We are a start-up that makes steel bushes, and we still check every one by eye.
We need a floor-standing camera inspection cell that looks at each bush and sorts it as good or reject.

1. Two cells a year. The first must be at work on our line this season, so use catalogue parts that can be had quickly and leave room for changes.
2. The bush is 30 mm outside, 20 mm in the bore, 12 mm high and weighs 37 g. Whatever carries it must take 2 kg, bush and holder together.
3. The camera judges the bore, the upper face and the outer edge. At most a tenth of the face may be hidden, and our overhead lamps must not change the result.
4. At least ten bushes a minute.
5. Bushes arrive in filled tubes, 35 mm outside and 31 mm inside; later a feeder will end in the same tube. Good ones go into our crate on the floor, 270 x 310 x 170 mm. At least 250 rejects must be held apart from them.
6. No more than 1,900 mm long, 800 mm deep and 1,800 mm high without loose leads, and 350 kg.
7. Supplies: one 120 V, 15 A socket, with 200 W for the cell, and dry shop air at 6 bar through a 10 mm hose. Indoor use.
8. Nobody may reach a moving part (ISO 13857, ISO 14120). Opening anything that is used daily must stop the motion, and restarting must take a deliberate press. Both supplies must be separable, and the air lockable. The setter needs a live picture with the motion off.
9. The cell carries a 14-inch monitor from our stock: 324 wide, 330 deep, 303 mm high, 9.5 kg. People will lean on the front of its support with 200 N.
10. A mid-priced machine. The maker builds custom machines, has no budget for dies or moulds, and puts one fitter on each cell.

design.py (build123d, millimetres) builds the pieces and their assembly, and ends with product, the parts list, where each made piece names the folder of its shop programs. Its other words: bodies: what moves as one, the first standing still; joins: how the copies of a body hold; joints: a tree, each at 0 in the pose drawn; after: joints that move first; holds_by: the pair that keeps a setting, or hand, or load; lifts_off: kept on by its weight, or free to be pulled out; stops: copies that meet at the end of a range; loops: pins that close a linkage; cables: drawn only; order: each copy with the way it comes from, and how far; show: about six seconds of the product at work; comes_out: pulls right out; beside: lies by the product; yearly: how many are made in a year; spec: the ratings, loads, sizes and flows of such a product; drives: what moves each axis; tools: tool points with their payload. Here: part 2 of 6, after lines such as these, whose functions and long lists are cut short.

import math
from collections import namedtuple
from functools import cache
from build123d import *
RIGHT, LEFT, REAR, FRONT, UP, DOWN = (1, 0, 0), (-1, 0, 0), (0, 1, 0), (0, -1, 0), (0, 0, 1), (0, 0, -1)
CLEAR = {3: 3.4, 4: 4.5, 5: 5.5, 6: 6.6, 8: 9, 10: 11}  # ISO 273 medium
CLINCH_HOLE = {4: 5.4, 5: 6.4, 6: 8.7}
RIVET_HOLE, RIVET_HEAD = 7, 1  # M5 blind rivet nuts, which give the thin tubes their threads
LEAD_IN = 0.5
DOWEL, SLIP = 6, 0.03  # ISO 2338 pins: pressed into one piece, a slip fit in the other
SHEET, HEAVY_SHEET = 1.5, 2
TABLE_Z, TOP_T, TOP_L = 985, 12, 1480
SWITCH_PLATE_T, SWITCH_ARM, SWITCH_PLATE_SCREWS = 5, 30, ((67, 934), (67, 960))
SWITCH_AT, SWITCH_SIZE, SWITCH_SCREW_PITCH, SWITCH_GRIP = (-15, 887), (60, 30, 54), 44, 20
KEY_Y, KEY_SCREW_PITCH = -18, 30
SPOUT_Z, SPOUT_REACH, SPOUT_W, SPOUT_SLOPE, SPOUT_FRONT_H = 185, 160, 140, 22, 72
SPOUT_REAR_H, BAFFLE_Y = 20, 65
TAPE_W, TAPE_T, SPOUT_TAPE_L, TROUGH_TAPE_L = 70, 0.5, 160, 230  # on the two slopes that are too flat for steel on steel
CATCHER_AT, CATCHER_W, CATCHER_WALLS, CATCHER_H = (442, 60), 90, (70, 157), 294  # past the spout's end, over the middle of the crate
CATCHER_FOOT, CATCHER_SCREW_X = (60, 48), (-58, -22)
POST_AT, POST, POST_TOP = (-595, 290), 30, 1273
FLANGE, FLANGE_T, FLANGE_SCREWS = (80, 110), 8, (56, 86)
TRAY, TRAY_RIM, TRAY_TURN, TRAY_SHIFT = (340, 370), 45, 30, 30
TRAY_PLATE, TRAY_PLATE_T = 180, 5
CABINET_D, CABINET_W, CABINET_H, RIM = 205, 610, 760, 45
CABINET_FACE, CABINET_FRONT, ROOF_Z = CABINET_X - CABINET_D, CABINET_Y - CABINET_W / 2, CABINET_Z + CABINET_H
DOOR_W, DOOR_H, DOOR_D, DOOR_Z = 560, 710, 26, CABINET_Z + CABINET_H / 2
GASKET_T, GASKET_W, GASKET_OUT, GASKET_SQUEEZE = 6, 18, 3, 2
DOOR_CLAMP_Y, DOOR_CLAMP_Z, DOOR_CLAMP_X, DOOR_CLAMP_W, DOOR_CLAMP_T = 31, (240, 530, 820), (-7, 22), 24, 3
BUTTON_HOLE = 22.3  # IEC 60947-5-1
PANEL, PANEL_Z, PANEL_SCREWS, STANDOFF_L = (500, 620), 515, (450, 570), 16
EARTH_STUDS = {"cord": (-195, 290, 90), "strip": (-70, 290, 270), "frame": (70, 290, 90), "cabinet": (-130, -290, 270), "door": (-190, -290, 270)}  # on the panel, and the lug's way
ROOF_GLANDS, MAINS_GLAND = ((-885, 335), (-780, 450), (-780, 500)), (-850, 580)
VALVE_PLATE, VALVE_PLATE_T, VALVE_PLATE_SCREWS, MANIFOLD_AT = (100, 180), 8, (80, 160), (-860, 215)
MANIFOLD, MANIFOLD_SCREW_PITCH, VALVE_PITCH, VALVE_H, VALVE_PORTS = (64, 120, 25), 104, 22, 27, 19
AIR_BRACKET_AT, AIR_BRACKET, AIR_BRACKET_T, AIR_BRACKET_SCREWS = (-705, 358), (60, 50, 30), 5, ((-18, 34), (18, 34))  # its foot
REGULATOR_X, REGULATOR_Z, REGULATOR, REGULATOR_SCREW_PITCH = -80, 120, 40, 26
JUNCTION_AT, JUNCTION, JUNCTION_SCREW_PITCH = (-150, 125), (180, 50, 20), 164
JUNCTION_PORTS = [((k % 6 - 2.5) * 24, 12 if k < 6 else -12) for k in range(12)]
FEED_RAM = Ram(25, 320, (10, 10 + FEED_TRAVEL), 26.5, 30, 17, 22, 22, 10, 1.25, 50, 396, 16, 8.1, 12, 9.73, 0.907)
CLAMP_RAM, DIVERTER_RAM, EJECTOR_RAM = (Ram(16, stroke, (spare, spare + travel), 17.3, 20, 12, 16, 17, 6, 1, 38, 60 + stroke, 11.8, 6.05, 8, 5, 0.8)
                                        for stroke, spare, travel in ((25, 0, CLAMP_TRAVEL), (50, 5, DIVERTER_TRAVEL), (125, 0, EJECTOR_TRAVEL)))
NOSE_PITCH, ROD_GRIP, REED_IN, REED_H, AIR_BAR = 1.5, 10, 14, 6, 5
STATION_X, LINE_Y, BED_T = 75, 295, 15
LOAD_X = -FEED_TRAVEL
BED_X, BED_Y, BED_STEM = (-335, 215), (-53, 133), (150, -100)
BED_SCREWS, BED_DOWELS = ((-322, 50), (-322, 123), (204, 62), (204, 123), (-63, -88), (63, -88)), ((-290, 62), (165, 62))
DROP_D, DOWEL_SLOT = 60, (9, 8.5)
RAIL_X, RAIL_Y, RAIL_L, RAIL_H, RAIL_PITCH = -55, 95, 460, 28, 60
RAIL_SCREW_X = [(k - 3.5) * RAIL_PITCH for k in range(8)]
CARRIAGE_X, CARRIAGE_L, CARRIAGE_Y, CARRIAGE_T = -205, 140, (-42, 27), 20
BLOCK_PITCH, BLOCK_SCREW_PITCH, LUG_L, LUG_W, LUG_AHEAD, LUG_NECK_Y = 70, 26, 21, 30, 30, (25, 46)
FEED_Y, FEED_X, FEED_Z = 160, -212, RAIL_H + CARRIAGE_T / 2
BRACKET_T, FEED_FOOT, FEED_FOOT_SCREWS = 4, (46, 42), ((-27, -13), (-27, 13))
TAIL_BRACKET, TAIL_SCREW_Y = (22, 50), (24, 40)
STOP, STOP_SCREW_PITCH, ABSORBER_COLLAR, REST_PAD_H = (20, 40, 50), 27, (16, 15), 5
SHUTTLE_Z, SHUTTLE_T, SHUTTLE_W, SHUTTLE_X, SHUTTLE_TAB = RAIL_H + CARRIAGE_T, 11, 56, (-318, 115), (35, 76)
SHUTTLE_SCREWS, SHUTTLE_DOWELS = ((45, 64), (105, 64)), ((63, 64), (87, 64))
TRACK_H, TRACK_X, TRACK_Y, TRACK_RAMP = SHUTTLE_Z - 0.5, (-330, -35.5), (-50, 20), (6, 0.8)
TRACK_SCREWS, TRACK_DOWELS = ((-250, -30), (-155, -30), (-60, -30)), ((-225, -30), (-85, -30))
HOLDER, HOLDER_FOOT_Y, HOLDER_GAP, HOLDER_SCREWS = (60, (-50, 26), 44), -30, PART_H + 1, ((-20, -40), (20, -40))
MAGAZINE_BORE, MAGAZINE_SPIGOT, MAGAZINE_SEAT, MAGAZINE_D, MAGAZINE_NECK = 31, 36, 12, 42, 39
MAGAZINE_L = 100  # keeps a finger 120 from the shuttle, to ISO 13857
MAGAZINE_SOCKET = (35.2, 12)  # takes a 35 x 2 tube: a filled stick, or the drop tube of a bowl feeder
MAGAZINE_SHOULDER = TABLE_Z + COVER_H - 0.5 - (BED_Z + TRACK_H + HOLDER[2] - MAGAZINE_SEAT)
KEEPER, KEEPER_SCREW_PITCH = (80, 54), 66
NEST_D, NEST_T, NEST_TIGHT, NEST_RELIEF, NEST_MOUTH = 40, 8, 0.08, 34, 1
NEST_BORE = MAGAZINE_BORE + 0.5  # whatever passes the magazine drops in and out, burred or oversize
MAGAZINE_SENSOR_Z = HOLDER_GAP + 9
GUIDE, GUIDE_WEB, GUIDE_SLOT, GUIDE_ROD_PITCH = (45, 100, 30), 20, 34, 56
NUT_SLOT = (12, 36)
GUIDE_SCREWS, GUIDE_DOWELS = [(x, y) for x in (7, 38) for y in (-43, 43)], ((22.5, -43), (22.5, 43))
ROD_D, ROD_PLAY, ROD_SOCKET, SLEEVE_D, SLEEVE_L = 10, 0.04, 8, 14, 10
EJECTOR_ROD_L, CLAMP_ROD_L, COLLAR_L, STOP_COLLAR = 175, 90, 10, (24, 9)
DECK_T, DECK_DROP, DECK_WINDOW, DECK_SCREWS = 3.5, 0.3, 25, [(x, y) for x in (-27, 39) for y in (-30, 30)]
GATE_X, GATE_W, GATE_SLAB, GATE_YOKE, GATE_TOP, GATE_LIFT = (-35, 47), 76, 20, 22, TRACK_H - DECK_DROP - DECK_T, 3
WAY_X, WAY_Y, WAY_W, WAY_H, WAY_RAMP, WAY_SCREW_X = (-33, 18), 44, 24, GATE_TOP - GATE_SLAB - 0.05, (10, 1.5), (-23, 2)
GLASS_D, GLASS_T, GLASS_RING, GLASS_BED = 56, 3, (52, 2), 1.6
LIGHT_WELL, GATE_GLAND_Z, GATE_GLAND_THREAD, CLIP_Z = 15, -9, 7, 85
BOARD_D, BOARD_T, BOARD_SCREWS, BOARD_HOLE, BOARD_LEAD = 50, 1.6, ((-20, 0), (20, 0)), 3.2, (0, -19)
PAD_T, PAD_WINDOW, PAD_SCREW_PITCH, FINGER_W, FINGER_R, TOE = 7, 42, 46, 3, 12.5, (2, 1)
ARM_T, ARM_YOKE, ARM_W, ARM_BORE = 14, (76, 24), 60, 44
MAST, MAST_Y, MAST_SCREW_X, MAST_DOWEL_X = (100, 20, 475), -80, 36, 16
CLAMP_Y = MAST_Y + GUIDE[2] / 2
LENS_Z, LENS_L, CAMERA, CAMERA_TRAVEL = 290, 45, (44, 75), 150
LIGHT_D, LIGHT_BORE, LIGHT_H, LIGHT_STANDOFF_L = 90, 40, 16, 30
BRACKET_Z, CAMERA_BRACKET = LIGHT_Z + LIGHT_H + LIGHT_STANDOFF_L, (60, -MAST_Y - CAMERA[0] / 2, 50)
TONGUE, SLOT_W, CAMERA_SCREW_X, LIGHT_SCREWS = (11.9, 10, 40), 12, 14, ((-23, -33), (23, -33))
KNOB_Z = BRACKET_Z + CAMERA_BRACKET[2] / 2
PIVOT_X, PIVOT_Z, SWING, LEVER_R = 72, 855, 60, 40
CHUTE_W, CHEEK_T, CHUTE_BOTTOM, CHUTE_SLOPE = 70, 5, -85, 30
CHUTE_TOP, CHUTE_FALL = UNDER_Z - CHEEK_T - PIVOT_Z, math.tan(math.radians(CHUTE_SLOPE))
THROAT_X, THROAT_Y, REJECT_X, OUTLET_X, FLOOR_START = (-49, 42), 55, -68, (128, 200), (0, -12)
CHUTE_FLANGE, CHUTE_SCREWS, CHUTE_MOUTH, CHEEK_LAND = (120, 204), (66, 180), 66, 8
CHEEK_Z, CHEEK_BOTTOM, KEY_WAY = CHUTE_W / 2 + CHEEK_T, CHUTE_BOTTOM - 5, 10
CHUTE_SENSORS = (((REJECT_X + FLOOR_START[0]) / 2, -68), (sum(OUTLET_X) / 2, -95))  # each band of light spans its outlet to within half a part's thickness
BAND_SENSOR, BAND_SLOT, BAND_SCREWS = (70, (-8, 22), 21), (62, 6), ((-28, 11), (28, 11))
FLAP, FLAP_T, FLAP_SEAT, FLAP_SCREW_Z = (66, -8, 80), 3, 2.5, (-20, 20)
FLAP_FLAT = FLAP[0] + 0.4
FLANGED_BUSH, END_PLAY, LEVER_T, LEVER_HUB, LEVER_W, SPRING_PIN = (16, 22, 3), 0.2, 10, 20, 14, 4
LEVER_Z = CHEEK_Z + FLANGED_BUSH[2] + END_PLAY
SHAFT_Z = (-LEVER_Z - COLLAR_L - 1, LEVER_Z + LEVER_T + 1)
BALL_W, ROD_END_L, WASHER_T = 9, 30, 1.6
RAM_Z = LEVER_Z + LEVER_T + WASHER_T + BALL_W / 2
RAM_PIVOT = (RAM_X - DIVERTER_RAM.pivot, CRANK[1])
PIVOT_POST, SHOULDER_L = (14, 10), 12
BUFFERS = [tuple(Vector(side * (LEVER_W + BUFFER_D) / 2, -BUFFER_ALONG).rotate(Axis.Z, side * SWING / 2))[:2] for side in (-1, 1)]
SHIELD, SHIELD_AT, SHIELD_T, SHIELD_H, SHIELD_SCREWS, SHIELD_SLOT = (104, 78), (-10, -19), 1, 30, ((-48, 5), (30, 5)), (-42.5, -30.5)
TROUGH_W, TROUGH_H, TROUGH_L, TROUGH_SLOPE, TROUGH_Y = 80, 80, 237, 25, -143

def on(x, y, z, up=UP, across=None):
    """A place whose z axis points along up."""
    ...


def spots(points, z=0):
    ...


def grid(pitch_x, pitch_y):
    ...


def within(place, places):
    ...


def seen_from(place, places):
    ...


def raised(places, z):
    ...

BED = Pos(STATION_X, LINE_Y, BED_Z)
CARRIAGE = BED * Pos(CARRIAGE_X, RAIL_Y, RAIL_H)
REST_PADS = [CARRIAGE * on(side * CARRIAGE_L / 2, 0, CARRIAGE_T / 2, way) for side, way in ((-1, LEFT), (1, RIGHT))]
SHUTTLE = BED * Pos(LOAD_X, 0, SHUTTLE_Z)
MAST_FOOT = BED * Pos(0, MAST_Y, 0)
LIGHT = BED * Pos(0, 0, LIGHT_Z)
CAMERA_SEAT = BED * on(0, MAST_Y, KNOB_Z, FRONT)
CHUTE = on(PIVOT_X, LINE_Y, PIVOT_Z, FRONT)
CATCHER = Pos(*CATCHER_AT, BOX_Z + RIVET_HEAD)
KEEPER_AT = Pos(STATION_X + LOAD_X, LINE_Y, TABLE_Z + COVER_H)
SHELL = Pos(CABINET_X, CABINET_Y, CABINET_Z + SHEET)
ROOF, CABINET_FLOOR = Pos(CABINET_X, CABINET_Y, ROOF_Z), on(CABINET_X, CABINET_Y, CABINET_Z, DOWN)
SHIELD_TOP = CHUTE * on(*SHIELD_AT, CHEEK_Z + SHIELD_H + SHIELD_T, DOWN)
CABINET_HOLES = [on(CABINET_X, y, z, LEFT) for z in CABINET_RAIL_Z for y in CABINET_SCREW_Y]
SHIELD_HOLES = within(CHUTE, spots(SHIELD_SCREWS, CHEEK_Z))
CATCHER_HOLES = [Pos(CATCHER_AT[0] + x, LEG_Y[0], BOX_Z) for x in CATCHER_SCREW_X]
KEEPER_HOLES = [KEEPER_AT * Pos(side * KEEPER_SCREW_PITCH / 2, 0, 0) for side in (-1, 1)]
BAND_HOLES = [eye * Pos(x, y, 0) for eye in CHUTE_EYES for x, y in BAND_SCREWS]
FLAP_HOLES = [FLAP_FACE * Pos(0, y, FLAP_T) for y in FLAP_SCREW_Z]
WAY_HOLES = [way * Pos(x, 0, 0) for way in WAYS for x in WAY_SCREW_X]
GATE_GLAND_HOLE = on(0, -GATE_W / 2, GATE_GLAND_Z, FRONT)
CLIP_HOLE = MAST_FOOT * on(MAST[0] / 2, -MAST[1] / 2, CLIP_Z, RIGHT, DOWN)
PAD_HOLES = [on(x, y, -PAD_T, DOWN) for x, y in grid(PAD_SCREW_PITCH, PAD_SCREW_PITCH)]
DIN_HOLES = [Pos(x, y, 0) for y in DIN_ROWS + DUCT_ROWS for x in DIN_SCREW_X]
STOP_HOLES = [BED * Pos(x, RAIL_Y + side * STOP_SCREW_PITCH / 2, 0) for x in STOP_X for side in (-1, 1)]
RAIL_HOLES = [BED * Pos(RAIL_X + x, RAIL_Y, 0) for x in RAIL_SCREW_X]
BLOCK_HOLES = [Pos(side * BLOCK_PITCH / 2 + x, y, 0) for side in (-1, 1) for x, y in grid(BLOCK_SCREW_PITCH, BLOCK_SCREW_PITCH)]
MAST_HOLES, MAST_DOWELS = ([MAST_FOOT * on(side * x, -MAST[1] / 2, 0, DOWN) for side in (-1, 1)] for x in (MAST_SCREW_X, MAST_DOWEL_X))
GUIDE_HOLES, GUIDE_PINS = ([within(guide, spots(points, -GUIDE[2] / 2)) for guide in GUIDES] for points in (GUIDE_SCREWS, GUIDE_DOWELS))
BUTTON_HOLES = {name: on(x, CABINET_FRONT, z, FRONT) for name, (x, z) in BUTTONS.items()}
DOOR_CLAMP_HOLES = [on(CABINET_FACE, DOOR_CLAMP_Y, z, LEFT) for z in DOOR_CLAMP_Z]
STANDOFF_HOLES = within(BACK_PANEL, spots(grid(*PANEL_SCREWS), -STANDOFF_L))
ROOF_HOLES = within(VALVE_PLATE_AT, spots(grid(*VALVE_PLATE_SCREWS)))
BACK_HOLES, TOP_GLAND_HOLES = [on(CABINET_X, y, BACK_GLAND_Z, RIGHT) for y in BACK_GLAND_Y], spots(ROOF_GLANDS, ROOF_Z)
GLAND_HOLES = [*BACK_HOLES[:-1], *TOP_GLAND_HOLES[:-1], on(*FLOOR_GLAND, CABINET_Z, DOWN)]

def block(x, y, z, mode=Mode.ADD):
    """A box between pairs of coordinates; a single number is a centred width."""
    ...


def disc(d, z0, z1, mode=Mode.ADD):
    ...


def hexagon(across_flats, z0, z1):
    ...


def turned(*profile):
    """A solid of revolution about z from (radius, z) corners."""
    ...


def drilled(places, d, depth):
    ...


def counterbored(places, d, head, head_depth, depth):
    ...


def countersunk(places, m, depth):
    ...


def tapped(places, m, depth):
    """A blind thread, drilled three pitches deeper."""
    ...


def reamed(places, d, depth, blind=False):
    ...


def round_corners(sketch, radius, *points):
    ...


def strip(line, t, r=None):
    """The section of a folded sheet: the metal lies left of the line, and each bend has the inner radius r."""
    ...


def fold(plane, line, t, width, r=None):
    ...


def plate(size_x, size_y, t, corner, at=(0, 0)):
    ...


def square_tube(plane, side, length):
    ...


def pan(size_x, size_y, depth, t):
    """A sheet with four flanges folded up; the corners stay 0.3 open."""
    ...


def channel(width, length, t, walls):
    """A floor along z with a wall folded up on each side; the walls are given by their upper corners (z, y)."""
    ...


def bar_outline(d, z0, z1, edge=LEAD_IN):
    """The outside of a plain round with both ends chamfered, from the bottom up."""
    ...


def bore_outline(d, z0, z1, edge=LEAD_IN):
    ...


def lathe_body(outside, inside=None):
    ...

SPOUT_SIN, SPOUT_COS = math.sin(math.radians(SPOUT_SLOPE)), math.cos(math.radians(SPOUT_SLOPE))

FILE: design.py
def make_spout():
    """Runs downhill along z; the walls' ends and upper edges stand square to the box."""
    low = 2 * SHEET + 1
    walls = [[*((x * SPOUT_COS - high * SPOUT_SIN, x * SPOUT_SIN + high * SPOUT_COS) for x in (SPOUT_REACH, 0)), (-low * SPOUT_SIN / SPOUT_COS, low)]
             for high in (SPOUT_FRONT_H, SPOUT_REAR_H)]
    with BuildPart() as spout:
        channel(SPOUT_W, (SPOUT_REACH - low * SPOUT_SIN) / SPOUT_COS, SHEET, walls)
    return spout.part


def make_spout_baffle():
    """Keeps the good parts behind the lower rail."""
    floor, reach = SHEET / SPOUT_COS, SPOUT_REACH - 3
    with BuildPart() as baffle:
        with BuildSketch():
            Polygon((1, floor - SPOUT_SIN / SPOUT_COS), (reach, floor - reach * SPOUT_SIN / SPOUT_COS), (reach, SPOUT_FRONT_H - 20), (1, SPOUT_FRONT_H - 20), align=None)
        extrude(amount=SHEET)
    return baffle.part


def make_catcher():
    """Stands on the lower rail, and turns the good parts that leave the spout down into the crate."""
    (front, rear), (foot_w, foot_l), t = CATCHER_WALLS, CATCHER_FOOT, HEAVY_SHEET
    low = 2 * t + 1
    with BuildPart() as catcher:
        extrude(Plane.XY.offset(low) * strip(((-front, 0), (0, 0), (0, CATCHER_W), (-rear, CATCHER_W)), t), amount=CATCHER_H - low, dir=UP)
        fold(Plane.YZ.offset(foot_w / 2 - front), ((-foot_l, 0), (t, 0), (t, low)), t, foot_w)
        drilled(seen_from(CATCHER, raised(CATCHER_HOLES, RIVET_HEAD + t)), CLEAR[5], t)
    return catcher.part


# Monitor stand

POST_L = POST_TOP - TRAY_PLATE_T - TABLE_Z - FLANGE_T


def make_post_flange():
    with BuildPart() as flange:
        plate(*FLANGE, FLANGE_T, 6)
        drilled(spots(grid(*FLANGE_SCREWS), FLANGE_T), CLEAR[8], FLANGE_T)
        drilled([Pos(0, 0, FLANGE_T)], 12, FLANGE_T)  # vents the post
    return flange.part


def make_post():
    with BuildPart() as post:
        square_tube(Plane.XY, POST, POST_L)
    return post.part


def make_tray_plate():
    """Spreads the post's moment over the tray."""
    with BuildPart() as head:
        plate(TRAY_PLATE, TRAY_PLATE, TRAY_PLATE_T, 15)
    return head.part


def make_monitor_tray():
    with BuildPart() as tray:
        pan(*TRAY, TRAY_RIM, HEAVY_SHEET)
    return tray.part


# Cabinet

def make_cabinet_shell():
    half = CABINET_W / 2
    with BuildPart() as shell:
        line = ((-CABINET_D, RIM - half), (-CABINET_D, -half), (0, -half), (0, half), (-CABINET_D, half), (-CABINET_D, half - RIM))
        extrude(strip(line, SHEET), amount=CABINET_H - 2 * SHEET, dir=UP)
        drilled(seen_from(SHELL, BUTTON_HOLES.values()), BUTTON_HOLE, SHEET)
        drilled(seen_from(SHELL, DOOR_CLAMP_HOLES), CLINCH_HOLE[5], SHEET)
        drilled(seen_from(SHELL, BACK_HOLES), 20.4, SHEET)
        drilled(seen_from(SHELL, [p * Rot(180, 0, 0) for p in CABINET_HOLES]), 12, SHEET)
        drilled(seen_from(SHELL, [p * Rot(180, 0, 0) for p in STANDOFF_HOLES]), CLINCH_HOLE[6], SHEET)
    return shell.part


def cabinet_cap():
    """Roof or floor: lies on the shell's end, with a lip that completes the door's rim; the welds shut the corners."""
    lip, relief = CABINET_W - 2 * RIM - 0.6, 3 * SHEET
    plate(CABINET_D, CABINET_W, -SHEET, 2 * SHEET, (-CABINET_D / 2, 0))
    block((-CABINET_D, relief - CABINET_D), lip + 2 * SHEET, (-SHEET, 0), Mode.SUBTRACT)
    fold(Plane.XZ, ((relief - CABINET_D, 0), (-CABINET_D, 0), (-CABINET_D, -RIM)), SHEET, lip)


def make_cabinet_roof():
    with BuildPart() as roof:
        cabinet_cap()
        drilled(seen_from(ROOF, ROOF_HOLES), CLINCH_HOLE[5], SHEET)
        drilled(seen_from(ROOF, TOP_GLAND_HOLES), 20.4, SHEET)
        drilled(seen_from(ROOF, [Pos(*MAINS_GLAND, ROOF_Z)]), 32.4, SHEET)
    return roof.part


def make_cabinet_floor():
    with BuildPart() as floor:
        cabinet_cap()
        drilled(seen_from(CABINET_FLOOR, GLAND_HOLES[-1:]), 20.4, SHEET)
    return floor.part


def make_cabinet_door():
    with BuildPart() as door:
        pan(DOOR_W, DOOR_H, DOOR_D, SHEET)
    return door.part


def make_door_gasket():
    with BuildPart() as gasket:
        with BuildSketch():
            RectangleRounded(DOOR_W + 2 * GASKET_OUT, DOOR_H + 2 * GASKET_OUT, 3)
            RectangleRounded(DOOR_W + 2 * (GASKET_OUT - GASKET_W), DOOR_H + 2 * (GASKET_OUT - GASKET_W), 3, mode=Mode.SUBTRACT)
        extrude(amount=GASKET_T)
    return gasket.part


def make_door_clamp():
    """A turn button: slackened three turns, it swings over the door; its screw then draws it down on a spacer, which sets the gasket's squeeze."""
    with BuildPart() as clamp:
        plate(DOOR_CLAMP_X[1] - DOOR_CLAMP_X[0], DOOR_CLAMP_W, DOOR_CLAMP_T, 4, (sum(DOOR_CLAMP_X) / 2, 0))
        drilled([Pos(0, 0, DOOR_CLAMP_T)], CLEAR[5], DOOR_CLAMP_T)
    return clamp.part


def make_back_panel():
    with BuildPart() as panel:
        plate(*PANEL, HEAVY_SHEET, 6)
        drilled(spots(grid(*PANEL_SCREWS), HEAVY_SHEET), 7, HEAVY_SHEET)
        drilled(within(Pos(0, 0, HEAVY_SHEET), DIN_HOLES), CLINCH_HOLE[4], HEAVY_SHEET)
        drilled([Pos(x, y, HEAVY_SHEET) for x, y, _ in EARTH_STUDS.values()], 6, HEAVY_SHEET)
    return panel.part


def make_valve_plate():
    with BuildPart() as base:
        plate(*VALVE_PLATE, VALVE_PLATE_T, 8)
        drilled(spots(grid(*VALVE_PLATE_SCREWS), VALVE_PLATE_T), CLEAR[5], VALVE_PLATE_T)
        drilled([Pos(side * 24, side * MANIFOLD_SCREW_PITCH / 2, VALVE_PLATE_T) for side in (-1, 1)], 5, VALVE_PLATE_T)  # M5
    return base.part


def make_air_bracket():
    """Stands on the top plate, and holds the regulator out over the cabinet."""
    width, foot, high = AIR_BRACKET
    left, right, low, top = REGULATOR_X - width / 2, REGULATOR_X + width / 2, REGULATOR_Z - REGULATOR / 2, REGULATOR_Z + REGULATOR / 2
    with BuildPart() as bracket:
        fold(Plane.YZ, ((0, high), (0, 0), (foot, 0)), AIR_BRACKET_T, width)
        with BuildSketch(Plane.XZ) as arm:
            Polygon((-width / 2, high), (width / 2, high), (right, top), (left, top), (left, low), align=None)
            fillet([corner for corner in arm.vertices() if corner.Y > high + 1], 8)
        extrude(amount=-AIR_BRACKET_T)
        drilled(spots(AIR_BRACKET_SCREWS, AIR_BRACKET_T), CLEAR[6], AIR_BRACKET_T)
        drilled([on(REGULATOR_X + side * REGULATOR_SCREW_PITCH / 2, 0, REGULATOR_Z, FRONT) for side in (-1, 1)], CLEAR[5], AIR_BRACKET_T)
    return bracket.part


# Feed slide

def make_tooling_plate():
    (x0, x1), (y0, y1), (stem, y2) = BED_X, BED_Y, BED_STEM
    with BuildPart() as bed:
        with BuildSketch() as outline:
            Polygon((x0, y0), (-stem / 2, y0), (-stem / 2, y2), (stem / 2, y2), (stem / 2, y0), (x1, y0), (x1, y1), (x0, y1), align=None)
            round_corners(outline, 3, (x0, y0), (x1, y0), (x1, y1), (x0, y1), (-stem / 2, y2), (stem / 2, y2))
            round_corners(outline, 10, (-stem / 2, y0), (stem / 2, y0))
        extrude(amount=-BED_T)
        drilled([Pos()], DROP_D, BED_T)
        drilled(spots(BED_SCREWS), CLEAR[8], BED_T)
        drilled(seen_from(BED, RAIL_HOLES), 4, BED_T)  # M4
        drilled(seen_from(BED, GUIDE_HOLES[0] + WAY_HOLES), 5, BED_T)  # M5
        drilled(seen_from(BED, STOP_HOLES) + spots(TRACK_SCREWS), 6, BED_T)  # M6
        reamed(spots(TRACK_DOWELS) + seen_from(BED, GUIDE_PINS[0] + [p * Rot(180, 0, 0) for p in MAST_DOWELS]), DOWEL, BED_T)
        counterbored(seen_from(BED, [p * Pos(0, 0, BED_T) for p in MAST_HOLES]), CLEAR[8], 14, 8.5, BED_T)
        reamed(spots(BED_DOWELS[:1]), DOWEL + SLIP, BED_T)
        with BuildSketch(Plane.XY.offset(-BED_T)):  # the second dowel lies in a slot, which takes up pitch error and heat
            with Locations(BED_DOWELS[1]):
                SlotOverall(DOWEL_SLOT[0], DOWEL + SLIP)
        extrude(amount=DOWEL_SLOT[1], mode=Mode.SUBTRACT)
    return bed.part


def make_track():
    """The floor on which the shuttle slides each part to the gate; the ramp at its end lets a part come back."""
    end, (run, drop) = TRACK_X[1], TRACK_RAMP
    with BuildPart() as track:
        plate(TRACK_X[1] - TRACK_X[0], TRACK_Y[1] - TRACK_Y[0], TRACK_H, 1, (sum(TRACK_X) / 2, sum(TRACK_Y) / 2))
        with BuildSketch(Plane.XZ):
            Polygon((end - run, TRACK_H), (end, TRACK_H - drop), (end, TRACK_H), align=None)
        extrude(amount=TRACK_Y[1] - TRACK_Y[0], both=True, mode=Mode.SUBTRACT)
        counterbored(spots(TRACK_SCREWS, TRACK_H), CLEAR[6], 11, 9.5, TRACK_H)
        tapped([Pos(LOAD_X + x, y, TRACK_H) for x, y in HOLDER_SCREWS], 6, 14)
        reamed([on(x, y, 0, DOWN) for x, y in TRACK_DOWELS], DOWEL + SLIP, 10, blind=True)
    return track.part


def make_stop_block():
    with BuildPart() as stop:
        block(STOP[0], STOP[1], (0, STOP[2]))
        drilled([on(STOP[0] / 2, 0, FEED_Z, RIGHT)], 12, STOP[0])  # M12 x 1
        drilled([Pos(0, side * STOP_SCREW_PITCH / 2, STOP[2]) for side in (-1, 1)], CLEAR[6], STOP[2])
    return stop.part


def make_carriage():
    half, (y0, y1), lug_y = CARRIAGE_L / 2, CARRIAGE_Y, FEED_Y - RAIL_Y
    top, tip = SHUTTLE.inverse() * CARRIAGE, lug_y + LUG_W / 2
    nose, (near, far) = half + LUG_AHEAD, LUG_NECK_Y
    inner = ((half, near), (nose - LUG_L, far), (half - LUG_L, y1))
    corners = ((-half, y0), (half, y0), inner[0], (nose, near), (nose, tip), (nose - LUG_L, tip), inner[1], (half - LUG_L, far), inner[2], (-half, y1))
    with BuildPart() as carriage:
        with BuildSketch() as outline:
            Polygon(*corners, align=None)
            round_corners(outline, 3, *(corner for corner in corners if corner not in inner))
            round_corners(outline, 8, *inner)
        extrude(amount=CARRIAGE_T)
        counterbored(within(Pos(0, 0, CARRIAGE_T), BLOCK_HOLES), CLEAR[4], 8, 8, CARRIAGE_T)
        tapped(seen_from(top, spots(SHUTTLE_SCREWS)) + seen_from(CARRIAGE, REST_PADS), 6, 12)
        reamed(seen_from(top, spots(SHUTTLE_DOWELS)), DOWEL, 11, blind=True)
        drilled([on(nose, lug_y, CARRIAGE_T / 2, RIGHT)], FEED_RAM.rod_d, LUG_L)  # M10 x 1.25
    return carriage.part


def make_shuttle():
    """Its nest takes the lowest part; its tail holds up the others meanwhile."""
    (x0, x1), (tab_x, tab_y), half = SHUTTLE_X, SHUTTLE_TAB, SHUTTLE_W / 2
    with BuildPart() as shuttle:
        with BuildSketch() as outline:
            Polygon((x0, -half), (x1, -half), (x1, tab_y), (tab_x, tab_y), (tab_x, half), (x0, half), align=None)
            round_corners(outline, 3, (x0, -half), (x1, -half), (x1, tab_y), (tab_x, tab_y), (x0, half))
            round_corners(outline, 10, (tab_x, half))
        extrude(amount=SHUTTLE_T)
        counterbored([Pos(0, 0, SHUTTLE_T)], NEST_RELIEF, NEST_D, NEST_T, SHUTTLE_T)
        drilled(spots(SHUTTLE_SCREWS, SHUTTLE_T), CLEAR[6], SHUTTLE_T)
        reamed([on(x, y, 0, DOWN) for x, y in SHUTTLE_DOWELS], DOWEL + SLIP, SHUTTLE_T)
    return shuttle.part


NEST_OUTSIDE, NEST_INSIDE = bar_outline(NEST_D + NEST_TIGHT, 0, NEST_T), bore_outline(NEST_BORE, 0, NEST_T, NEST_MOUTH)


def make_nest_ring():
    with BuildPart() as ring:
        lathe_body(NEST_OUTSIDE, NEST_INSIDE)
    return ring.part


def make_feed_foot():
    axis = FEED_Z + BED_T
    with BuildPart() as foot:
        fold(Plane.XZ, ((-FEED_FOOT[1], 0), (BRACKET_T, 0), (BRACKET_T, axis + FEED_FOOT[0] / 2)), BRACKET_T, FEED_FOOT[0])
        drilled([on(BRACKET_T, 0, axis, RIGHT)], FEED_RAM.nose_d + 0.4, BRACKET_T)
        drilled(spots(FEED_FOOT_SCREWS, BRACKET_T), CLEAR[6], BRACKET_T)
    return foot.part


def make_tail_bracket():
    axis = FEED_Z + BED_T
    with BuildPart() as bracket:
        fold(Plane.YZ, ((0, axis + 12), (0, 0), (TAIL_BRACKET[1], 0)), BRACKET_T, TAIL_BRACKET[0])
        drilled([on(0, 0, axis, FRONT)], CLEAR[8], BRACKET_T)
        drilled([Pos(0, y, BRACKET_T) for y in TAIL_SCREW_Y], CLEAR[6], BRACKET_T)
    return bracket.part


def make_magazine_holder():
    """Stands on the track and bridges the shuttle."""
    width, (y0, y1), high = HOLDER
    with BuildPart() as holder:
        block(width, (y0, y1), (0, high))
        block(width, (HOLDER_FOOT_Y, y1), (0, HOLDER_GAP), Mode.SUBTRACT)
        counterbored([Pos(0, 0, high)], MAGAZINE_BORE, MAGAZINE_SPIGOT, MAGAZINE_SEAT, high)
        counterbored(spots(HOLDER_SCREWS, high), CLEAR[6], 11, 6.5, high)
        drilled([on(-width / 2, 0, MAGAZINE_SENSOR_Z, LEFT)], 8, width / 2)  # M8 x 1
    return holder.part


MAGAZINE_OUTSIDE = (*bar_outline(MAGAZINE_SPIGOT - 0.1, 0, 0)[:2], (MAGAZINE_SPIGOT / 2 - 0.05, MAGAZINE_SEAT + 2), (MAGAZINE_D / 2, MAGAZINE_SEAT + 5),
                    (MAGAZINE_D / 2, MAGAZINE_SHOULDER), (MAGAZINE_NECK / 2, MAGAZINE_SHOULDER), *bar_outline(MAGAZINE_NECK, 0, MAGAZINE_L)[2:])
MAGAZINE_INSIDE = ((MAGAZINE_BORE / 2, 0), (MAGAZINE_BORE / 2, MAGAZINE_L - MAGAZINE_SOCKET[1] - 3), (MAGAZINE_SOCKET[0] / 2, MAGAZINE_L - MAGAZINE_SOCKET[1]),
                   *bore_outline(MAGAZINE_SOCKET[0], 0, MAGAZINE_L)[2:])


def make_magazine_tube():
    with BuildPart() as tube:
        lathe_body(MAGAZINE_OUTSIDE, MAGAZINE_INSIDE)
    return tube.part


def make_magazine_keeper():
    """Screwed on the cover's roof, it lies over the tube's shoulder and keeps the tube in its seat."""
    with BuildPart() as keeper:
        plate(*KEEPER, HEAVY_SHEET, 20)
        drilled([Pos(0, 0, HEAVY_SHEET)], MAGAZINE_NECK + 0.5, HEAVY_SHEET)
        drilled(seen_from(KEEPER_AT, raised(KEEPER_HOLES, HEAVY_SHEET)), CLEAR[5], HEAVY_SHEET)
    return keeper.part


# Clamp and ejector

ROD_Y = (-GUIDE_ROD_PITCH / 2, GUIDE_ROD_PITCH / 2)


def make_guide_block():
    length, width, high = GUIDE
    with BuildPart() as guide:
        with BuildSketch(Plane.XY.offset(-high / 2)):
            Rectangle(length, width, align=(Align.MIN, Align.CENTER))
            with Locations((GUIDE_WEB + length / 2, 0)):
                RectangleRounded(length, GUIDE_SLOT, 6.5, mode=Mode.SUBTRACT)
        extrude(amount=high)
        block((0, NUT_SLOT[0]), NUT_SLOT[1], high, Mode.SUBTRACT)  # takes a socket spanner
        drilled([on(0, 0, 0, LEFT)], CLAMP_RAM.nose_d + 0.5, GUIDE_WEB)  # clears the M16 nose of an ISO 6432 cylinder, which its nut holds with the ports any way round
        reamed([on(0, y, 0, LEFT) for y in ROD_Y], SLEEVE_D, length)
        counterbored(spots(GUIDE_SCREWS, high / 2), CLEAR[5], 9.5, 5.5, high)
        reamed([on(x, y, -high / 2, DOWN) for x, y in GUIDE_DOWELS], DOWEL + SLIP, 10, blind=True)
    return guide.part


def guide_rod(length):
    with BuildPart() as rod:
        lathe_body(bar_outline(ROD_D - ROD_PLAY, -length, 0))
        tapped([Pos()], 5, 13)
    return rod.part


def make_ejector_rod():
    return guide_rod(EJECTOR_ROD_L)


def make_clamp_rod():
    return guide_rod(CLAMP_ROD_L)


GATE_AXIS = GUIDE[2] / 2 - GATE_TOP


def make_gate():
    """Carries the station's deck and the backlight; the ejector draws it from under the part."""
    with BuildPart() as gate:
        block(GATE_X, GATE_W, (-GATE_SLAB, 0))
        block((GATE_X[1] - GATE_YOKE, GATE_X[1]), GATE_W, (GATE_LIFT - GATE_TOP, 0))
        counterbored([Pos()], BOARD_D + 1, GLASS_D + 0.3, GLASS_T + GLASS_BED, LIGHT_WELL)  # the deck presses the glass on an O-ring
        tapped(spots(DECK_SCREWS), 3, 8)
        counterbored([GATE_GLAND_HOLE], 6.8, 8, GATE_GLAND_THREAD, GATE_W / 2)  # M8; only the tap drill runs on under the glass's seat
        drilled(spots(BOARD_SCREWS, -LIGHT_WELL), 3, GATE_SLAB - LIGHT_WELL)  # M3
        drilled([Pos(*BOARD_LEAD, -LIGHT_WELL)], 10, GATE_SLAB - LIGHT_WELL)  # clears the lead's solder joints
        drilled([on(GATE_X[1], 0, GATE_AXIS, RIGHT)], EJECTOR_RAM.rod_d, GATE_YOKE)  # M6
        counterbored([on(GATE_X[1], y, GATE_AXIS, RIGHT) for y in ROD_Y], CLEAR[5], ROD_D, ROD_SOCKET, GATE_YOKE)
    return gate.part


def make_gate_deck():
    """The parts slide and are clamped on this, clear of the glass; its window is smaller than a part and larger than its bore."""
    with BuildPart() as deck:
        plate(GATE_X[1] - GATE_X[0], GATE_W, DECK_T, 1, (sum(GATE_X) / 2, 0))
        drilled([Pos(0, 0, DECK_T)], DECK_WINDOW, DECK_T)
        countersunk(spots(DECK_SCREWS, DECK_T), 3, DECK_T)
    return deck.part


def make_gate_way():
    """The shut gate lies on two of these, so that its rods don't carry the clamp's force."""
    (x0, x1), (run, drop) = WAY_X, WAY_RAMP
    with BuildPart() as way:
        with BuildSketch(Plane.XZ):
            Polygon((x0, 0), (x1, 0), (x1, WAY_H - drop), (x1 - run, WAY_H), (x0, WAY_H), align=None)
        extrude(amount=WAY_W / 2, both=True)
        drilled([Pos(x, 0, WAY_H) for x in WAY_SCREW_X], CLEAR[5], WAY_H)
    return way.part


def make_backlight_board():
    with BuildPart() as board:
        disc(BOARD_D, 0, BOARD_T)
        drilled(spots(BOARD_SCREWS, BOARD_T), BOARD_HOLE, BOARD_T)
    return board.part


def make_clamp_arm():
    half, yoke, rear, front = ARM_W / 2, ARM_YOKE[0] / 2, CLAMP_Y + ARM_YOKE[1] / 2, CLAMP_Y - ARM_YOKE[1] / 2
    side = ((yoke, front), (yoke, rear), (half, -half), (half, half))
    with BuildPart() as arm:
        with BuildSketch() as outline:
            Polygon(*side, *((-x, y) for x, y in side[::-1]), align=None)
            fillet(outline.vertices(), 6)
        extrude(amount=ARM_T)
        drilled([Pos(0, 0, ARM_T)], ARM_BORE, ARM_T)
        drilled(raised(PAD_HOLES, -PAD_T), 4, ARM_T)  # M4
        drilled([Pos(0, CLAMP_Y, ARM_T)], CLAMP_RAM.rod_d, ARM_T)  # M6
        counterbored([Pos(x, CLAMP_Y, ARM_T) for x in ROD_Y], CLEAR[5], ROD_D, ROD_SOCKET, ARM_T)
    return arm.part


def make_clamp_pad():
    """Three thin fingers press the part flat; between them the camera sees its face, bore and outer edge."""
    with BuildPart() as pad:
        with BuildSketch() as outline:
            RectangleRounded(ARM_W, ARM_W, 6)
            Circle(PAD_WINDOW / 2, mode=Mode.SUBTRACT)
            with PolarLocations(FINGER_R, 3, start_angle=90):
                Rectangle(PAD_WINDOW / 2 - FINGER_R + 1, FINGER_W, align=(Align.MIN, Align.CENTER))
            fillet([corner for corner in outline.vertices() if abs(math.hypot(corner.X, corner.Y) - PAD_WINDOW / 2) < 0.01], 3)
        extrude(amount=-PAD_T)
        with PolarLocations(FINGER_R, 3, start_angle=90):
            block((0, TOE[0]), FINGER_W, (-PAD_T - TOE[1], -PAD_T))
        countersunk(PAD_HOLES, 4, PAD_T)
    return pad.part


# Camera and ring light

def make_mast():
    with BuildPart() as mast:
        block(MAST[0], (-MAST[1], 0), (0, MAST[2]))
        with BuildSketch(Plane.XZ):
            with Locations((0, KNOB_Z)):
                SlotOverall(CAMERA_TRAVEL + TONGUE[2], SLOT_W, rotation=90)
        extrude(amount=MAST[1], mode=Mode.SUBTRACT)
        tapped(seen_from(MAST_FOOT, GUIDE_HOLES[1]), 5, 13)
        reamed(seen_from(MAST_FOOT, GUIDE_PINS[1]), DOWEL, 11, blind=True)
        tapped(seen_from(MAST_FOOT, MAST_HOLES), 8, 21)
        tapped(seen_from(MAST_FOOT, [CLIP_HOLE]), 4, 9)
        reamed(seen_from(MAST_FOOT, MAST_DOWELS), DOWEL + SLIP, 10, blind=True)
    return mast.part


LIGHT_HANGERS = within(LIGHT, spots(LIGHT_SCREWS, LIGHT_H + LIGHT_STANDOFF_L))


def make_camera_bracket():
    """Lies on the mast at z = 0; its tongue runs in the mast's slot."""
    width, reach, high = CAMERA_BRACKET
    with BuildPart() as bracket:
        block(width, high, (-reach, 0))
        with BuildSketch():
            SlotOverall(TONGUE[2] - 0.1, TONGUE[0], rotation=90)
        extrude(amount=TONGUE[1])
        tapped([Pos(0, 0, TONGUE[1])], 8, 22)
        counterbored([Pos(side * CAMERA_SCREW_X, 0, 0) for side in (-1, 1)], CLEAR[4], 8, reach - 34, reach)
        drilled(seen_from(CAMERA_SEAT, [p * Pos(0, 0, high) for p in LIGHT_HANGERS]), CLEAR[4], high)
    return bracket.part

# Chute and diverter

LEFT_WALL = ((REJECT_X, CHUTE_BOTTOM), (REJECT_X, THROAT_Y - (THROAT_X[0] - REJECT_X) / math.tan(math.radians(SWING / 2))), (THROAT_X[0], THROAT_Y), (THROAT_X[0], CHUTE_TOP))
RIGHT_WALL = ((THROAT_X[1], CHUTE_TOP), (THROAT_X[1], THROAT_Y), (OUTLET_X[1], THROAT_Y - (OUTLET_X[1] - THROAT_X[1]) * CHUTE_FALL), (OUTLET_X[1], CHUTE_BOTTOM))
TROUGH_X = sum(OUTLET_X) / 2


def make_chute_flange():
    """Screwed on from below, so that the chute comes out without touching the slide."""
    with BuildPart() as flange:
        plate(*CHUTE_FLANGE, CHEEK_T, 8)
        drilled([Pos(0, 0, CHEEK_T)], CHUTE_MOUTH, CHEEK_T)
        drilled(spots(grid(*CHUTE_SCREWS), CHEEK_T), CLEAR[6], CHEEK_T)
    return flange.part


def chute_wall(line):
    with BuildPart() as wall:
        fold(Plane.XY, line, HEAVY_SHEET, CHUTE_W)
    return wall.part


def make_chute_left_wall():
    """Its slanted part lies parallel to the resting flap, and has a way to each of the flap's screws."""
    with BuildPart() as wall:
        add(chute_wall(LEFT_WALL))
        drilled(seen_from(CHUTE, raised(FLAP_HOLES, -2 * REJECT_X)), KEY_WAY, -2 * REJECT_X)
    return wall.part


def make_chute_right_wall():
    return chute_wall(RIGHT_WALL)


def make_chute_floor():
    """Slopes down to the good parts' outlet; its upright leg bounds the rejects' outlet."""
    x, y = FLOOR_START
    return chute_wall(((OUTLET_X[0], y - (OUTLET_X[0] - x) * CHUTE_FALL), FLOOR_START, (x, CHUTE_BOTTOM)))


def cheek_outline():
    land, low, high = CHEEK_LAND, CHEEK_BOTTOM, CHUTE_TOP
    with BuildSketch() as outline:
        Polygon((REJECT_X - land, low), (OUTLET_X[1] + land, low), (OUTLET_X[1] + land, RIGHT_WALL[2][1] + land / 2), (THROAT_X[1] + land, THROAT_Y + land / 2),
                (THROAT_X[1] + land, high), (THROAT_X[0] - land, high), (THROAT_X[0] - land, THROAT_Y + land / 2), (REJECT_X - land, LEFT_WALL[1][1] + land / 2), align=None)
    return outline.sketch


def make_front_cheek():
    with BuildPart() as cheek:
        with BuildSketch() as outline:
            add(cheek_outline())
            with Locations(((RAM_PIVOT[0] + REJECT_X) / 2, RAM_PIVOT[1])):
                Rectangle(REJECT_X - RAM_PIVOT[0] + 30, 30)  # arm for the cylinder's pivot
            fillet(outline.vertices(), 4)
        extrude(amount=CHEEK_T)
        drilled([Pos(0, 0, CHEEK_T)], FLANGED_BUSH[0], CHEEK_T)
        drilled([Pos(*RAM_PIVOT, CHEEK_T)], PIVOT_POST[1], CHEEK_T)
        drilled(spots(BUFFERS, CHEEK_T), 5, CHEEK_T)  # M5
        drilled(spots(SHIELD_SCREWS, CHEEK_T), 4, CHEEK_T)  # M4
    return cheek.part


def make_rear_cheek():
    with BuildPart() as cheek:
        with BuildSketch() as outline:
            add(cheek_outline())
            with Locations((TROUGH_X, TROUGH_Y - 6)):
                Rectangle(OUTLET_X[1] - OUTLET_X[0] + 2 * CHEEK_LAND, 80, align=(Align.CENTER, Align.MIN))  # closes the trough's upper end
            fillet(outline.vertices(), 4)
            with Locations(*CHUTE_SENSORS):
                RectangleRounded(*BAND_SLOT, 1, mode=Mode.SUBTRACT)
        extrude(amount=CHEEK_T)
        drilled([Pos(0, 0, CHEEK_T)], FLANGED_BUSH[0], CHEEK_T)
        drilled(seen_from(CHUTE * Pos(0, 0, -CHEEK_Z), BAND_HOLES), 4, CHEEK_T)  # M4
    return cheek.part


TROUGH_SIN, TROUGH_COS = math.sin(math.radians(TROUGH_SLOPE)), math.cos(math.radians(TROUGH_SLOPE))
TROUGH_RISE = CHEEK_BOTTOM - TROUGH_Y
TROUGH_EAVE = (TROUGH_H * TROUGH_COS - TROUGH_RISE) / TROUGH_SIN  # where the walls come out from under the front cheek


def make_trough():
    """Takes the good parts forward to the spout; its walls reach up to the cheeks, so that none can jump out at the turn."""
    low = 2 * HEAVY_SHEET + 1
    wall = [(TROUGH_L, TROUGH_H), (TROUGH_EAVE, TROUGH_H), (-TROUGH_RISE * TROUGH_SIN, TROUGH_RISE * TROUGH_COS), (-low * TROUGH_SIN / TROUGH_COS, low)]
    with BuildPart() as trough:
        channel(TROUGH_W, TROUGH_L, HEAVY_SHEET, [wall] * 2)
    return trough.part


def make_trough_lid():
    with BuildPart() as lid:
        plate(TROUGH_W, math.floor(TROUGH_L - TROUGH_EAVE), HEAVY_SHEET, 2, (0, math.floor(TROUGH_L - TROUGH_EAVE) / 2))
    return lid.part


def make_lever_shield():
    """Keeps fingers out of the nip between lever and buffers; the piston rod passes through a slot."""
    with BuildPart() as shield:
        pan(*SHIELD, SHIELD_H + SHIELD_T - 0.5, SHIELD_T)
        slot_end = CHEEK_Z + SHIELD_H + SHIELD_T - RAM_Z - 5
        block((-SHIELD[0] / 2, SHIELD_T - SHIELD[0] / 2), tuple(SHIELD_AT[1] - y for y in SHIELD_SLOT), (slot_end, 2 * SHIELD_H), Mode.SUBTRACT)
        drilled(seen_from(SHIELD_TOP, [hole * Pos(0, 0, SHIELD_H + SHIELD_T) for hole in SHIELD_HOLES]), CLEAR[4], SHIELD_T)
    return shield.part


POST_H = RAM_Z - SHOULDER_L / 2 - CHEEK_Z
PIVOT_POST_OUTSIDE = (*bar_outline(PIVOT_POST[1] - 0.1, -CHEEK_T, 0)[:2], (PIVOT_POST[1] / 2 - 0.05, 0), (PIVOT_POST[0] / 2, 0), *bar_outline(PIVOT_POST[0], 0, POST_H)[2:])


def make_pivot_post():
    with BuildPart() as post:
        lathe_body(PIVOT_POST_OUTSIDE)
        tapped([Pos(0, 0, POST_H)], 5, 11)
    return post.part


def make_flap_shaft():
    with BuildPart() as shaft:
        lathe_body(bar_outline(ROD_D - ROD_PLAY, *SHAFT_Z))
        block((FLAP_SEAT, ROD_D), ROD_D, FLAP_FLAT, Mode.SUBTRACT)
        drilled([on(FLAP_SEAT, 0, z, RIGHT) for z in FLAP_SCREW_Z], 4, ROD_D)  # M4
        drilled([on(ROD_D / 2, 0, LEVER_Z + LEVER_T / 2, RIGHT)], SPRING_PIN, ROD_D)
    return shaft.part


def make_flap():
    with BuildPart() as flap:
        plate(FLAP[2] - FLAP[1], FLAP[0], FLAP_T, 2, ((FLAP[1] + FLAP[2]) / 2, 0))
        drilled([Pos(0, y, FLAP_T) for y in FLAP_SCREW_Z], CLEAR[4], FLAP_T)
    return flap.part


def make_lever():
    with BuildPart() as lever:
        with BuildSketch() as outline:
            RectangleRounded(LEVER_HUB, LEVER_HUB, 5)
            with Locations((0, -LEVER_R / 2)):
                SlotCenterToCenter(LEVER_R, LEVER_W, rotation=90)
            round_corners(outline, 4.5, *((side * LEVER_W / 2, -LEVER_HUB / 2) for side in (-1, 1)))
        extrude(amount=LEVER_T)
        reamed([Pos(0, 0, LEVER_T)], ROD_D, LEVER_T)
        drilled([Pos(0, -LEVER_R, LEVER_T)], 6, LEVER_T)  # M6
        drilled([on(LEVER_HUB / 2, 0, LEVER_T / 2, RIGHT)], SPRING_PIN, LEVER_HUB)
    return lever.part


# Bought: fasteners to their standards

CAP_HEAD = {3: (5.5, 2.5), 4: (7, 3), 5: (8.5, 4), 6: (10, 5), 8: (13, 6), 10: (16, 8)}  # ISO 4762: head, key
BUTTON_HEAD = {4: (7.6, 2.2, 2.5), 5: (9.5, 2.75, 3), 6: (10.5, 3.3, 4)}  # ISO 7380: head, height, key
CLINCH_BODY = {4: (7.9, 2), 5: (8.7, 2), 6: (11, 4)}


def screw_body(m, length, head, key, socket):
    with BuildPart() as screw:
        add(turned((0, -length), (0.4 * m, -length), (m / 2, 0.1 * m - length), *head, (0, head[-1][1])))
        add(hexagon(key, head[-1][1] - socket, head[-1][1]), mode=Mode.SUBTRACT)
    return screw.part


def cap_screw(m, length):
    head, key = CAP_HEAD[m]
    return screw_body(m, length, ((m / 2, 0), (head / 2, 0), (head / 2, 0.9 * m), (head / 2 - 0.1 * m, m)), key, 0.55 * m)


def button_screw(m, length):
    head, high, key = BUTTON_HEAD[m]
    return screw_body(m, length, ((m / 2, 0), (head / 2, 0), (head / 2, 0.15 * high), (0.42 * head, 0.6 * high), (0.65 * key, high)), key, 0.6 * high)


def sunk_screw(m, length):
    return screw_body(m, length, ((m / 2, -0.62 * m), (1.12 * m, 0)), CAP_HEAD[m][1] - (2 if m > 8 else 1), 0.35 * m)


def set_screw(m, length):
    return screw_body(m, length, ((m / 2, 0),), m / 2, 0.4 * m)


def nut(m, across_flats, high):
    with BuildPart() as part:
        add(hexagon(across_flats, 0, high))
        add(turned(*bar_outline(1.16 * across_flats, 0, high, 0.08 * across_flats), (m / 2, high), (m / 2, 0)), mode=Mode.INTERSECT)
    return part.part


def lock_nut():
    with BuildPart() as part:
        add(nut(8, 13, 6.8))
        add(turned((4, 6.8), (6.1, 6.8), (5.2, 9.2), (4, 9.2)))
    return part.part


def sleeve(bore, d, length):
    with BuildPart() as part:
        disc(d, 0, length)
        disc(bore, 0, length, Mode.SUBTRACT)
    return part.part


def pin(d, length):
    with BuildPart() as part:
        lathe_body(bar_outline(d, 0, length, 0.1 * d))
    return part.part


def clinch_nut(m):
    body, high = CLINCH_BODY[m]
    with BuildPart() as part:
        add(turned((m / 2, -0.9), (CLINCH_HOLE[m] / 2, -0.9), (CLINCH_HOLE[m] / 2, 0), (body / 2, 0), (body / 2, high), (m / 2, high)))
    return part.part


def clinch_stud():
    with BuildPart() as part:
        add(turned((0, 0), (3, 0), (3, 15.4), (2.4, 16), (0, 16)))
    return part.part


WELD_STUD_FLANGE = 1


def weld_stud():
    with BuildPart() as part:
        add(turned((0, 0), (3.75, 0), (3.75, WELD_STUD_FLANGE), (2.7, WELD_STUD_FLANGE), (2.7, 2), (3, 2), (3, 15.4), (2.4, 16), (0, 16)))
    return part.part


RIVET_THREAD = (-12, -6.5)


def rivet_nut():
    # Drawn as sold, without the collar that setting folds up behind the wall
    (end, neck), body = RIVET_THREAD, RIVET_HOLE / 2 - 0.05
    with BuildPart() as part:
        add(turned((2.5, end), (body - 0.4, end), (body, end + 0.4), (body, 0), (5, 0), (5, RIVET_HEAD), (2.8, RIVET_HEAD), (2.8, neck), (2.5, neck)))
    return part.part


def shoulder_screw():
    with BuildPart() as screw:
        add(turned((0, -9.5), (2.5, -9.5), (2.5, 0), (2.99, 0), (2.99, SHOULDER_L), (5, SHOULDER_L), (5, SHOULDER_L + 4.5), (0, SHOULDER_L + 4.5)))
        add(hexagon(3, SHOULDER_L + 2, SHOULDER_L + 4.5), mode=Mode.SUBTRACT)
    return screw.part


# Bought: cylinders and guides

def ram_ports(ram):
    """The front and the rear port, each with its z axis pointing out."""
    return [on(0, ram.cap_d / 2, z, REAR, UP) for z in (-ram.cap_l / 2, ram.eye_r - ram.pivot + ram.cap_l / 2)]


def ram_reeds(ram):
    """The front and the rear switch, each over the piston at one end of its work."""
    return [Pos(0, 0, ram.eye_r - ram.pivot + ram.cap_l + REED_IN + out) for out in ram.ends[::-1]]


def ram_barrel(ram):
    end = ram.eye_r - ram.pivot
    with BuildPart() as barrel:
        for z in (-ram.cap_l, end):
            lathe_body(bar_outline(ram.cap_d, z, z + ram.cap_l))
        disc(ram.barrel, end, 0)
        disc(ram.nose_d, 0, ram.nose_l)
        block(ram.eye_w, 2 * ram.eye_r, (-ram.pivot, end))
        with Locations(on(0, 0, -ram.pivot, RIGHT)):
            disc(2 * ram.eye_r, -ram.eye_w / 2, ram.eye_w / 2)
            disc(ram.pin_d, -ram.eye_w, ram.eye_w, Mode.SUBTRACT)
        disc(ram.bore, end + ram.cap_l, -ram.cap_l, Mode.SUBTRACT)
        disc(ram.rod_d + 0.2, -ram.cap_l, ram.nose_l, Mode.SUBTRACT)
        drilled(ram_ports(ram), ram.port_d, 5)
    return barrel.part


def ram_rod(ram):
    low = ram.eye_r - ram.pivot + ram.cap_l + 0.1
    with BuildPart() as rod:
        disc(ram.bore - 0.2, low, -ram.cap_l - ram.stroke - 0.1)  # piston
        lathe_body(bar_outline(ram.rod_d, low + 1, ram.tip))
    return rod.part


def flow_outlet(ram):
    return (24, 13) if ram is FEED_RAM else (20, 11.5)


def flow_control(ram):
    reach, high = flow_outlet(ram)
    with BuildPart() as valve:
        disc(ram.port_d, -4.5, 0)
        add(hexagon(ram.port_d + 4, 0, 4))
        disc(ram.port_d + 4.5, 4, high + 7)
        disc(4, high + 7, high + 10)
        disc(8, high + 10, high + 14)  # setting knob
        with Locations(on(0, 0, high, RIGHT)):
            disc(11, 0, reach)
            disc(6, reach - 10, reach, Mode.SUBTRACT)
    return valve.part


def reed_switch(ram):
    with BuildPart() as switch:
        disc(ram.barrel + 2.4, -4, 4)  # clip, 1.2 narrower at its mouth than the barrel
        block(2 * ram.barrel, (-ram.barrel, -math.sqrt(0.6 * (ram.barrel - 0.6))), 10, Mode.SUBTRACT)
        block(6, (0, ram.barrel / 2 + REED_H), 20)
        disc(ram.barrel, -10, 10, Mode.SUBTRACT)
    return switch.part


COUPLING = (-9, 21, 40)  # socket's mouth, shoulder and stud's tip, from the rod's tip


def floating_coupling():
    mouth, shoulder, tip = COUPLING
    with BuildPart() as coupling:
        add(hexagon(16, mouth, mouth + 8))
        lathe_body(bar_outline(24, mouth + 8, shoulder, 2))
        disc(FEED_RAM.rod_d, shoulder, tip)
        disc(FEED_RAM.rod_d, mouth, 1, Mode.SUBTRACT)
    return coupling.part


def rail_section(play):
    half = [(7.5 + play, -play), (7.5 + play, 6.7), (5.5 + play, 8.7), (5.5 + play, 10.2), (7.5 + play, 12), (7.5 + play, 14.2 + play), (6.7, 15 + play)]
    with BuildSketch() as section:
        Polygon(*half, *((-y, z) for y, z in half[::-1]), align=None)
    return Plane.YZ * section.sketch


def profile_rail():
    with BuildPart() as rail:
        extrude(rail_section(0), amount=RAIL_L / 2, both=True)
        counterbored([Pos(x, 0, 15) for x in RAIL_SCREW_X], CLEAR[4], 7.5, 5.3, 15)
    return rail.part


def rail_block():
    with BuildPart() as runner:
        block(39.4, 34, (4.3, RAIL_H))
        block(61.4, 33, (4.3, RAIL_H - 1.2))  # end caps and wipers
        extrude(rail_section(0.15), amount=31, both=True, mode=Mode.SUBTRACT)
        drilled(spots(grid(BLOCK_SCREW_PITCH, BLOCK_SCREW_PITCH), RAIL_H), 4, 5)
    return runner.part


def shock_absorber():
    # Both are drawn with the cap pushed in level with the stop collar, 9 of its 10 mm
    with BuildPart() as absorber:
        add(turned((0, 0), (5, 0), (5, 5), (6, 5), (6, 55), (5, 56), (5, 60), (0, 60)))
    return absorber.part


def absorber_collar():
    d, length = ABSORBER_COLLAR
    with BuildPart() as collar:
        disc(d, 0, length)
        block(d, 14, (0, length), Mode.INTERSECT)  # spanner flats
        disc(12, 0, length, Mode.SUBTRACT)
    return collar.part


def hex_stud(across_flats, high, m, length):
    with BuildPart() as part:
        add(hexagon(across_flats, 0, high))
        disc(m, -length, 0)
    return part.part


def flanged_bush():
    d, flange, thick = FLANGED_BUSH
    with BuildPart() as bush:
        add(turned((ROD_D / 2, -CHEEK_T), (d / 2 - LEAD_IN, -CHEEK_T), (d / 2, LEAD_IN - CHEEK_T), (d / 2, 0), (flange / 2, 0), (flange / 2, thick), (ROD_D / 2, thick)))
    return bush.part


COLLAR_D = 22


def shaft_collar():
    with BuildPart() as collar:
        lathe_body(bar_outline(COLLAR_D, 0, COLLAR_L), bore_outline(ROD_D, 0, COLLAR_L, 0.3))
        drilled([on(COLLAR_D / 2, 0, COLLAR_L / 2, RIGHT)], 5, COLLAR_D / 2)
    return collar.part


COLLAR_SCREW_SEAT = on(8.3, 3, STOP_COLLAR[1] / 2, REAR)


def clamp_collar():
    d, length = STOP_COLLAR
    with BuildPart() as collar:
        lathe_body(bar_outline(d, 0, length), bore_outline(ROD_D - ROD_PLAY, 0, length, 0.3))
        block((0, d), 1, (0, length), Mode.SUBTRACT)
        counterbored([COLLAR_SCREW_SEAT * Pos(0, 0, d / 2)], CLEAR[3], 6, d / 2, d / 2 + 3)
        drilled([COLLAR_SCREW_SEAT], 3, d)
    return collar.part


def rod_end():
    with BuildPart() as eye:
        disc(18, -3.4, 3.4)
        with Locations(on(0, 0, 0, LEFT)):
            add(turned((0, 5), (3.3, 5), (5, 13), (5, ROD_END_L - 5), (0, ROD_END_L - 5)))
            add(hexagon(11, ROD_END_L - 5, ROD_END_L))
            disc(6, ROD_END_L - 12, ROD_END_L, Mode.SUBTRACT)
        Sphere(6.4, mode=Mode.SUBTRACT)
    return eye.part


def rod_end_ball():
    with BuildPart() as ball:
        Sphere(6.35)
        block(14, 14, BALL_W, Mode.INTERSECT)
        disc(6.05, -BALL_W, BALL_W, Mode.SUBTRACT)
    return ball.part


def slide_tape(length):
    with BuildPart() as tape:
        block(TAPE_W, (0, TAPE_T), (0, length))
    return tape.part


# Bought: optics and sensors

C_MOUNT = 25.4  # 1-32 UN


def camera():
    side, length = CAMERA
    with BuildPart() as body:
        plate(side, side, length, 4)
        disc(C_MOUNT, 0, 6, Mode.SUBTRACT)
        disc(14, length, length + 16)  # plug
        drilled([on(x, -side / 2, KNOB_Z - LENS_Z - LENS_L, FRONT) for x in (-CAMERA_SCREW_X, CAMERA_SCREW_X)], 4, 8)
    return body.part


def lens():
    with BuildPart() as barrel:
        add(turned((0, 3), (12, 2), (13, 0), (15, 0), (15, 12), (14, 12), (14, 16), (15, 16), (15, 28), (14, 28), (14, 32), (15, 32), (15, LENS_L), (C_MOUNT / 2, LENS_L), (C_MOUNT / 2, LENS_L + 4), (0, LENS_L + 4)))
    return barrel.part


def ring_light():
    outer, inner = LIGHT_D / 2, LIGHT_BORE / 2
    with BuildPart() as light:
        add(turned((inner, 4), (inner + 2, 4), (outer - 4, 0), (outer - 1, 0), (outer, 1), (outer, LIGHT_H - 1), (outer - 1, LIGHT_H), (inner, LIGHT_H)))  # the LEDs face the part through the cone
        drilled(spots(LIGHT_SCREWS, LIGHT_H), 4, 8)
    return light.part


def light_standoff():
    with BuildPart() as standoff:
        add(hex_stud(7, LIGHT_STANDOFF_L, 4, 6))
        drilled([Pos(0, 0, LIGHT_STANDOFF_L)], 4, 9)
    return standoff.part


def o_ring(bore, cord):
    with BuildPart() as ring:
        Torus((bore + cord) / 2, cord / 2)
    return ring.part


def glass_disc():
    with BuildPart() as glass:
        disc(GLASS_D, 0, GLASS_T)
    return glass.part


def star_knob():
    with BuildPart() as knob:
        disc(40, 12, 25)
        with PolarLocations(24, 7):
            disc(13, 12, 25, Mode.SUBTRACT)
        disc(18, 0, 12)
        disc(8, -30, 0)
    return knob.part


def barrel_sensor(d, length):
    with BuildPart() as sensor:
        disc(d, 0, length - 5)
        disc(d - 3, length - 5, length)
    return sensor.part


def band_sensor():
    length, across, deep = BAND_SENSOR
    with BuildPart() as sensor:
        block(length, across, (0, deep))
        block(*BAND_SLOT, (0, 1), Mode.SUBTRACT)  # window
        drilled(spots(BAND_SCREWS, deep), CLEAR[4], deep)
    return sensor.part


PLUG_L = 25


def junction_box():
    with BuildPart() as box:
        plate(*JUNCTION, 8)
        with Locations(*spots(JUNCTION_PORTS, JUNCTION[2])):
            add(turned((0, 0), (5, 0), (5, 10), (4, 11), (3, PLUG_L), (0, PLUG_L)))  # M8 plugs
        drilled([Pos(side * JUNCTION_SCREW_PITCH / 2, 0, JUNCTION[2]) for side in (-1, 1)], CLEAR[5], JUNCTION[2])
    return box.part


KEY_BLADE, KEY_DEPTH = (16, 2.5), 18
KEY_L = TABLE_Z - SWITCH_AT[1] - SWITCH_SIZE[2] / 2 + KEY_DEPTH


def hood_switch():
    (width, deep, high), slot = SWITCH_SIZE, -KEY_Y - RIVET_HEAD - SWITCH_PLATE_T
    with BuildPart() as switch:
        plate(width, high, deep, 4)
        block(KEY_BLADE[0] + 3, (high / 2 - KEY_DEPTH - 3, high / 2), (slot - 3, slot + 3), Mode.SUBTRACT)
        counterbored([Pos(side * SWITCH_SCREW_PITCH / 2, -12, deep) for side in (-1, 1)], CLEAR[4], 8, deep - SWITCH_GRIP, deep)
    return switch.part
